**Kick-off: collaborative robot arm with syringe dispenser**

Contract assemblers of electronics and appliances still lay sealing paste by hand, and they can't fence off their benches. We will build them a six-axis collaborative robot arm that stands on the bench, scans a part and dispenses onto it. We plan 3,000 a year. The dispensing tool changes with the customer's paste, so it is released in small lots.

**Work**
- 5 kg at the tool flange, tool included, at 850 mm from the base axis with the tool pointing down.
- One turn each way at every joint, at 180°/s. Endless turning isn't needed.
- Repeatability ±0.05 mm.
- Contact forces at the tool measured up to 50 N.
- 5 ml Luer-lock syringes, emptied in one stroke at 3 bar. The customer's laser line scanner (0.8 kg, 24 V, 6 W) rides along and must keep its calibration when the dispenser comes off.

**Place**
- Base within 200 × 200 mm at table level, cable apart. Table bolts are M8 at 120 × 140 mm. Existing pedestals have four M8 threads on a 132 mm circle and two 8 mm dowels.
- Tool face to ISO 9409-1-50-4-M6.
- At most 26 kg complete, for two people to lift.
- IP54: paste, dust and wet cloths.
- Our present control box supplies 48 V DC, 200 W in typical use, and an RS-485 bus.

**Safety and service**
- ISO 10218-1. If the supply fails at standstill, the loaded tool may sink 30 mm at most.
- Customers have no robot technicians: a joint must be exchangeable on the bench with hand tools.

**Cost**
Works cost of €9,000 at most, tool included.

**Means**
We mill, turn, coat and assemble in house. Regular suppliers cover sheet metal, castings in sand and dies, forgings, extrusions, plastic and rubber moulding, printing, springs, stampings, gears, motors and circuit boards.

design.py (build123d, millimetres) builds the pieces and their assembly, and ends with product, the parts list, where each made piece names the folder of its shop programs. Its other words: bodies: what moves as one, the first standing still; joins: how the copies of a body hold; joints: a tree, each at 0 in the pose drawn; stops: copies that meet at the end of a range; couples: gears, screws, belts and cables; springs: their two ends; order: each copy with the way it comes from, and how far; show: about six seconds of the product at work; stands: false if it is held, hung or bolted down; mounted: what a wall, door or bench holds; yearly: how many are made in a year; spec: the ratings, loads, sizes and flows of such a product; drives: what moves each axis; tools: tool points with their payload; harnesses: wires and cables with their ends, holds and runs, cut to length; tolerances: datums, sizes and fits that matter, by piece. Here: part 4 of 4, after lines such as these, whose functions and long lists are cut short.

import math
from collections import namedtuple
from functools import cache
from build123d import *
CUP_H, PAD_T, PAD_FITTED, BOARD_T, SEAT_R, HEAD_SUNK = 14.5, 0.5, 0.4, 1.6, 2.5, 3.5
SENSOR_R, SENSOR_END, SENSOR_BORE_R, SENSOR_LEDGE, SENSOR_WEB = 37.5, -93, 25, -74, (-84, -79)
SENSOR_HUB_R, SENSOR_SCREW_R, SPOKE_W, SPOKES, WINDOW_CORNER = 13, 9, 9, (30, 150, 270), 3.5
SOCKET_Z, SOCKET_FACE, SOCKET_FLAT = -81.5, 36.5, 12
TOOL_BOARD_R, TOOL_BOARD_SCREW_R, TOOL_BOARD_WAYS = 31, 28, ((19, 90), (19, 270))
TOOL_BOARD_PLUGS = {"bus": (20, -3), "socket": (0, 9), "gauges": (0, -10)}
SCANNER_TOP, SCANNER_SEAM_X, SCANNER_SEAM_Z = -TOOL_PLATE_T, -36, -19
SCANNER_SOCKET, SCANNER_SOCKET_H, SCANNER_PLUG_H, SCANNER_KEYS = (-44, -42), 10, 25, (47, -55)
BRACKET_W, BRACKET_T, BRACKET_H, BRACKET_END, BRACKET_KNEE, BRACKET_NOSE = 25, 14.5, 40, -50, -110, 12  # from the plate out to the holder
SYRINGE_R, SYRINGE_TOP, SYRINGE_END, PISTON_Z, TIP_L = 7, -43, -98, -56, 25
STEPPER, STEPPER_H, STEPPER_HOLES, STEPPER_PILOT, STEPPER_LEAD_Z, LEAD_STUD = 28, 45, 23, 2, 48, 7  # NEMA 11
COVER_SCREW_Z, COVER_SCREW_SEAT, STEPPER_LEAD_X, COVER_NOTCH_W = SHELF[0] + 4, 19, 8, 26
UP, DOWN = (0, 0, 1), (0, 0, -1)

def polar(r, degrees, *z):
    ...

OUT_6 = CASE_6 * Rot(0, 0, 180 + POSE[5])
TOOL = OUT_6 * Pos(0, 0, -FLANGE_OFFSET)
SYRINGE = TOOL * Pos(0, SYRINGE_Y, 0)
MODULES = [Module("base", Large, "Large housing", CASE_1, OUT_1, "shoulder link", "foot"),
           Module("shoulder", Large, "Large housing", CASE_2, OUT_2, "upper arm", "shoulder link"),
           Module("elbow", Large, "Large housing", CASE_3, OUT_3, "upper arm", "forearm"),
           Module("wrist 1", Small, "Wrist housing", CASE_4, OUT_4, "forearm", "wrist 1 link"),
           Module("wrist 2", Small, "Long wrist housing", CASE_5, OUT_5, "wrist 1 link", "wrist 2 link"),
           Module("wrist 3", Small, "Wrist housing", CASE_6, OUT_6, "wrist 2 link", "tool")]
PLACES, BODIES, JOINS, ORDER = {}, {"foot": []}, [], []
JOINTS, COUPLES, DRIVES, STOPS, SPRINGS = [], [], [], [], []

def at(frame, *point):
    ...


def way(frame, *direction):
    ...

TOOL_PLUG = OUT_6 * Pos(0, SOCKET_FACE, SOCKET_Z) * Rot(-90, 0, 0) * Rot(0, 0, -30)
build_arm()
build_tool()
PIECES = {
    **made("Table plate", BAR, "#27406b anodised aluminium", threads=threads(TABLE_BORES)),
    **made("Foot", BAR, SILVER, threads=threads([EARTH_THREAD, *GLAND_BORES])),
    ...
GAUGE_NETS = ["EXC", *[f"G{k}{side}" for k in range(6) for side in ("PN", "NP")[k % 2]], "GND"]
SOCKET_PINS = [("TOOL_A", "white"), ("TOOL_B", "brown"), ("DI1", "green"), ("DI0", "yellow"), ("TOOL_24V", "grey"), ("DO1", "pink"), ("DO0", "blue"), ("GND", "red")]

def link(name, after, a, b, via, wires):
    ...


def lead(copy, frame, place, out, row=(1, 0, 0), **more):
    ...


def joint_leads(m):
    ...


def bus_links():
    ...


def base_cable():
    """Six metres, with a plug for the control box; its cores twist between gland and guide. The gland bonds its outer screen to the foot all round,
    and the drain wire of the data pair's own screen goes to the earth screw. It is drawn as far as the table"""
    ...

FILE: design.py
def tool_wiring():
    def through_board(side, name):
        y, top = side * TOOL_BOARD_WAYS[0][0], SENSOR_LEDGE + BOARD_T
        return [at(OUT_6, 0, y, top), at(OUT_6, 0, y, top + 6), at(OUT_6, 0, (y + TOOL_BOARD_PLUGS[name][1]) / 2, top + 11)]

    def cable(name, a, b, via, tie, pins, amps):
        """Tied to the bracket, so that it stays under wrist 2 as the tool turns."""
        nets = [("TOOL_24V", "brown", amps), ("TOOL_A", "white", 0.05), ("GND", "blue", amps), ("TOOL_B", "black", 0.05)]
        return {"name": name, "ends": {"a": a, "b": b}, "runs": [["a", *via, "b"]],
                "holds": {"tie": {"tie": "Dispenser bracket-1", "at": at(TOOL, *tie, BRACKET_T + 2.4), "along": way(TOOL, 0, 1, 0)}},
                "cables": [{"kind": "2x2x0.14 twisted pair grey cable", "d": 4.4, "from": "a", "to": "b", "cores": [[net, pin, str(n + 1), colour, load] for n, (pin, (net, colour, load)) in enumerate(zip(pins, nets))]}]}

    tail = OUT_6 * Pos(0, SOCKET_FACE - 7, SOCKET_Z) * Rot(90, 0, 0)
    socket = lead("Tool socket-1", tail, (0, 0, 0), UP, pins={str(n + 1): at(tail, *polar(1.5, 45 * n, 0)) for n in range(8)})
    gauges = lead("Gauge foil-1", OUT_6, (0, -SENSOR_HUB_R - 0.5, SENSOR_WEB[1] + 0.8), (0, -1, 0), pitch=0.65)
    left, right = (lead("Linear stepper-1", SYRINGE, (side * STEPPER_LEAD_X, STEPPER / 2, STEPPER_LEAD_Z), (0, 1, 0), UP, by="mould") for side in (-1, 1))
    return [link("tool socket leads", "Tool board-1", socket, {"board": "Tool board-1", "ref": "J2", "fitted_in_place": True}, [40, *through_board(1, "socket")],
                 [[net, f"a.{n + 1}", f"b.{n + 1}", "AWG28 PTFE " + colour, 0.75 if net in ("TOOL_24V", "GND") else 0.1] for n, (net, colour) in enumerate(SOCKET_PINS)]),
            link("gauge leads", "Tool board-1", gauges, {"board": "Tool board-1", "ref": "J3", "fitted_in_place": True}, [32, *through_board(-1, "gauges")],
                 [[net, f"a.{n + 1}", f"b.{n + 1}", "AWG32 PTFE " + {"EXC": "red", "GND": "black"}.get(net, "green" if "P" in net else "white"), 0.015] for n, net in enumerate(GAUGE_NETS)]),
            cable("dispenser cable", {"on": "Tool socket-1", "drawn": "Tool plug-1", "by": "M8 8", "at": at(TOOL_PLUG, 16, 0, 17), "out": way(TOOL_PLUG, 1, 0, 0)},
                  right, [218, *[at(TOOL, *p) for p in ((42, 38, 35), (55, 0, 43), (41, -31, 48), (16, -56, 48))], "tie", 94], (STEPPER_LEAD_X, BRACKET_KNEE + 4), "5182", 0.75),
            cable("scanner cable", left, {"on": "Scanner-1", "drawn": "Scanner plug-1", "by": "M12 4", "at": at(TOOL, *SCANNER_SOCKET, SCANNER_TOP + SCANNER_PLUG_H), "out": way(TOOL, *UP)},
                  [100, "tie", 94, *[at(TOOL, *p) for p in ((-24, -66, 42), (-39, -48, 42))]], (-STEPPER_LEAD_X, BRACKET_KNEE + 10), "1234", 0.25)]


HARNESSES = [base_cable(), *bus_links(), *[harness for m in MODULES for harness in joint_leads(m)], *tool_wiring()]

product = {
    "name": "Six-axis collaborative robot arm with syringe dispenser",
    "yearly": 3000,
    "pieces": PIECES,
    "bodies": BODIES,
    "joins": JOINS,
    "joints": JOINTS,
    "couples": COUPLES,
    "drives": DRIVES,
    "stops": STOPS,
    "springs": SPRINGS,
    "harnesses": HARNESSES,
    "tools": [{"on": "Tool flange-1", "at": at(TOOL, 0, 0, 0), "payload_kg": 5}],
    "order": ORDER,
    "tolerances": {"together": [["Sensor body", "Tool flange"]]},
    "stands": False,
    "mounted": ["Table plate-1"],
    "show": [{"move": {"shoulder": -20, "elbow": 3, "wrist 1": -17}, "seconds": 1.2},
             {"move": {"base": 35, "wrist 3": -35, "dose": 30}, "seconds": 2, "steady": True},
             {"move": {"base": -25, "shoulder": -5, "elbow": 35, "wrist 1": -10, "wrist 2": 45, "wrist 3": 30}, "seconds": 1.6},
             {"move": {"base": 0, "shoulder": 0, "elbow": 0, "wrist 1": 0, "wrist 2": 0, "wrist 3": 0, "dose": 0}, "seconds": 1.6}],
    # 20.6 kg for the arm; table plate 1.1 kg and tool 1.5 kg are estimates
    "spec": {"grams": 23200, "volts": 48, "watts": 200, "ip": 54, "mates": [["Tool flange-1", "PCD 50"], ["Foot-1", "PCD 132"]],
             "flows": [{"of": "water", "bar": 3, "in": at(SYRINGE, 0, 0, PISTON_Z - 6), "out": at(SYRINGE, 0, 0, SYRINGE_END - TIP_L - 4), "bore": 0.7}]},
}
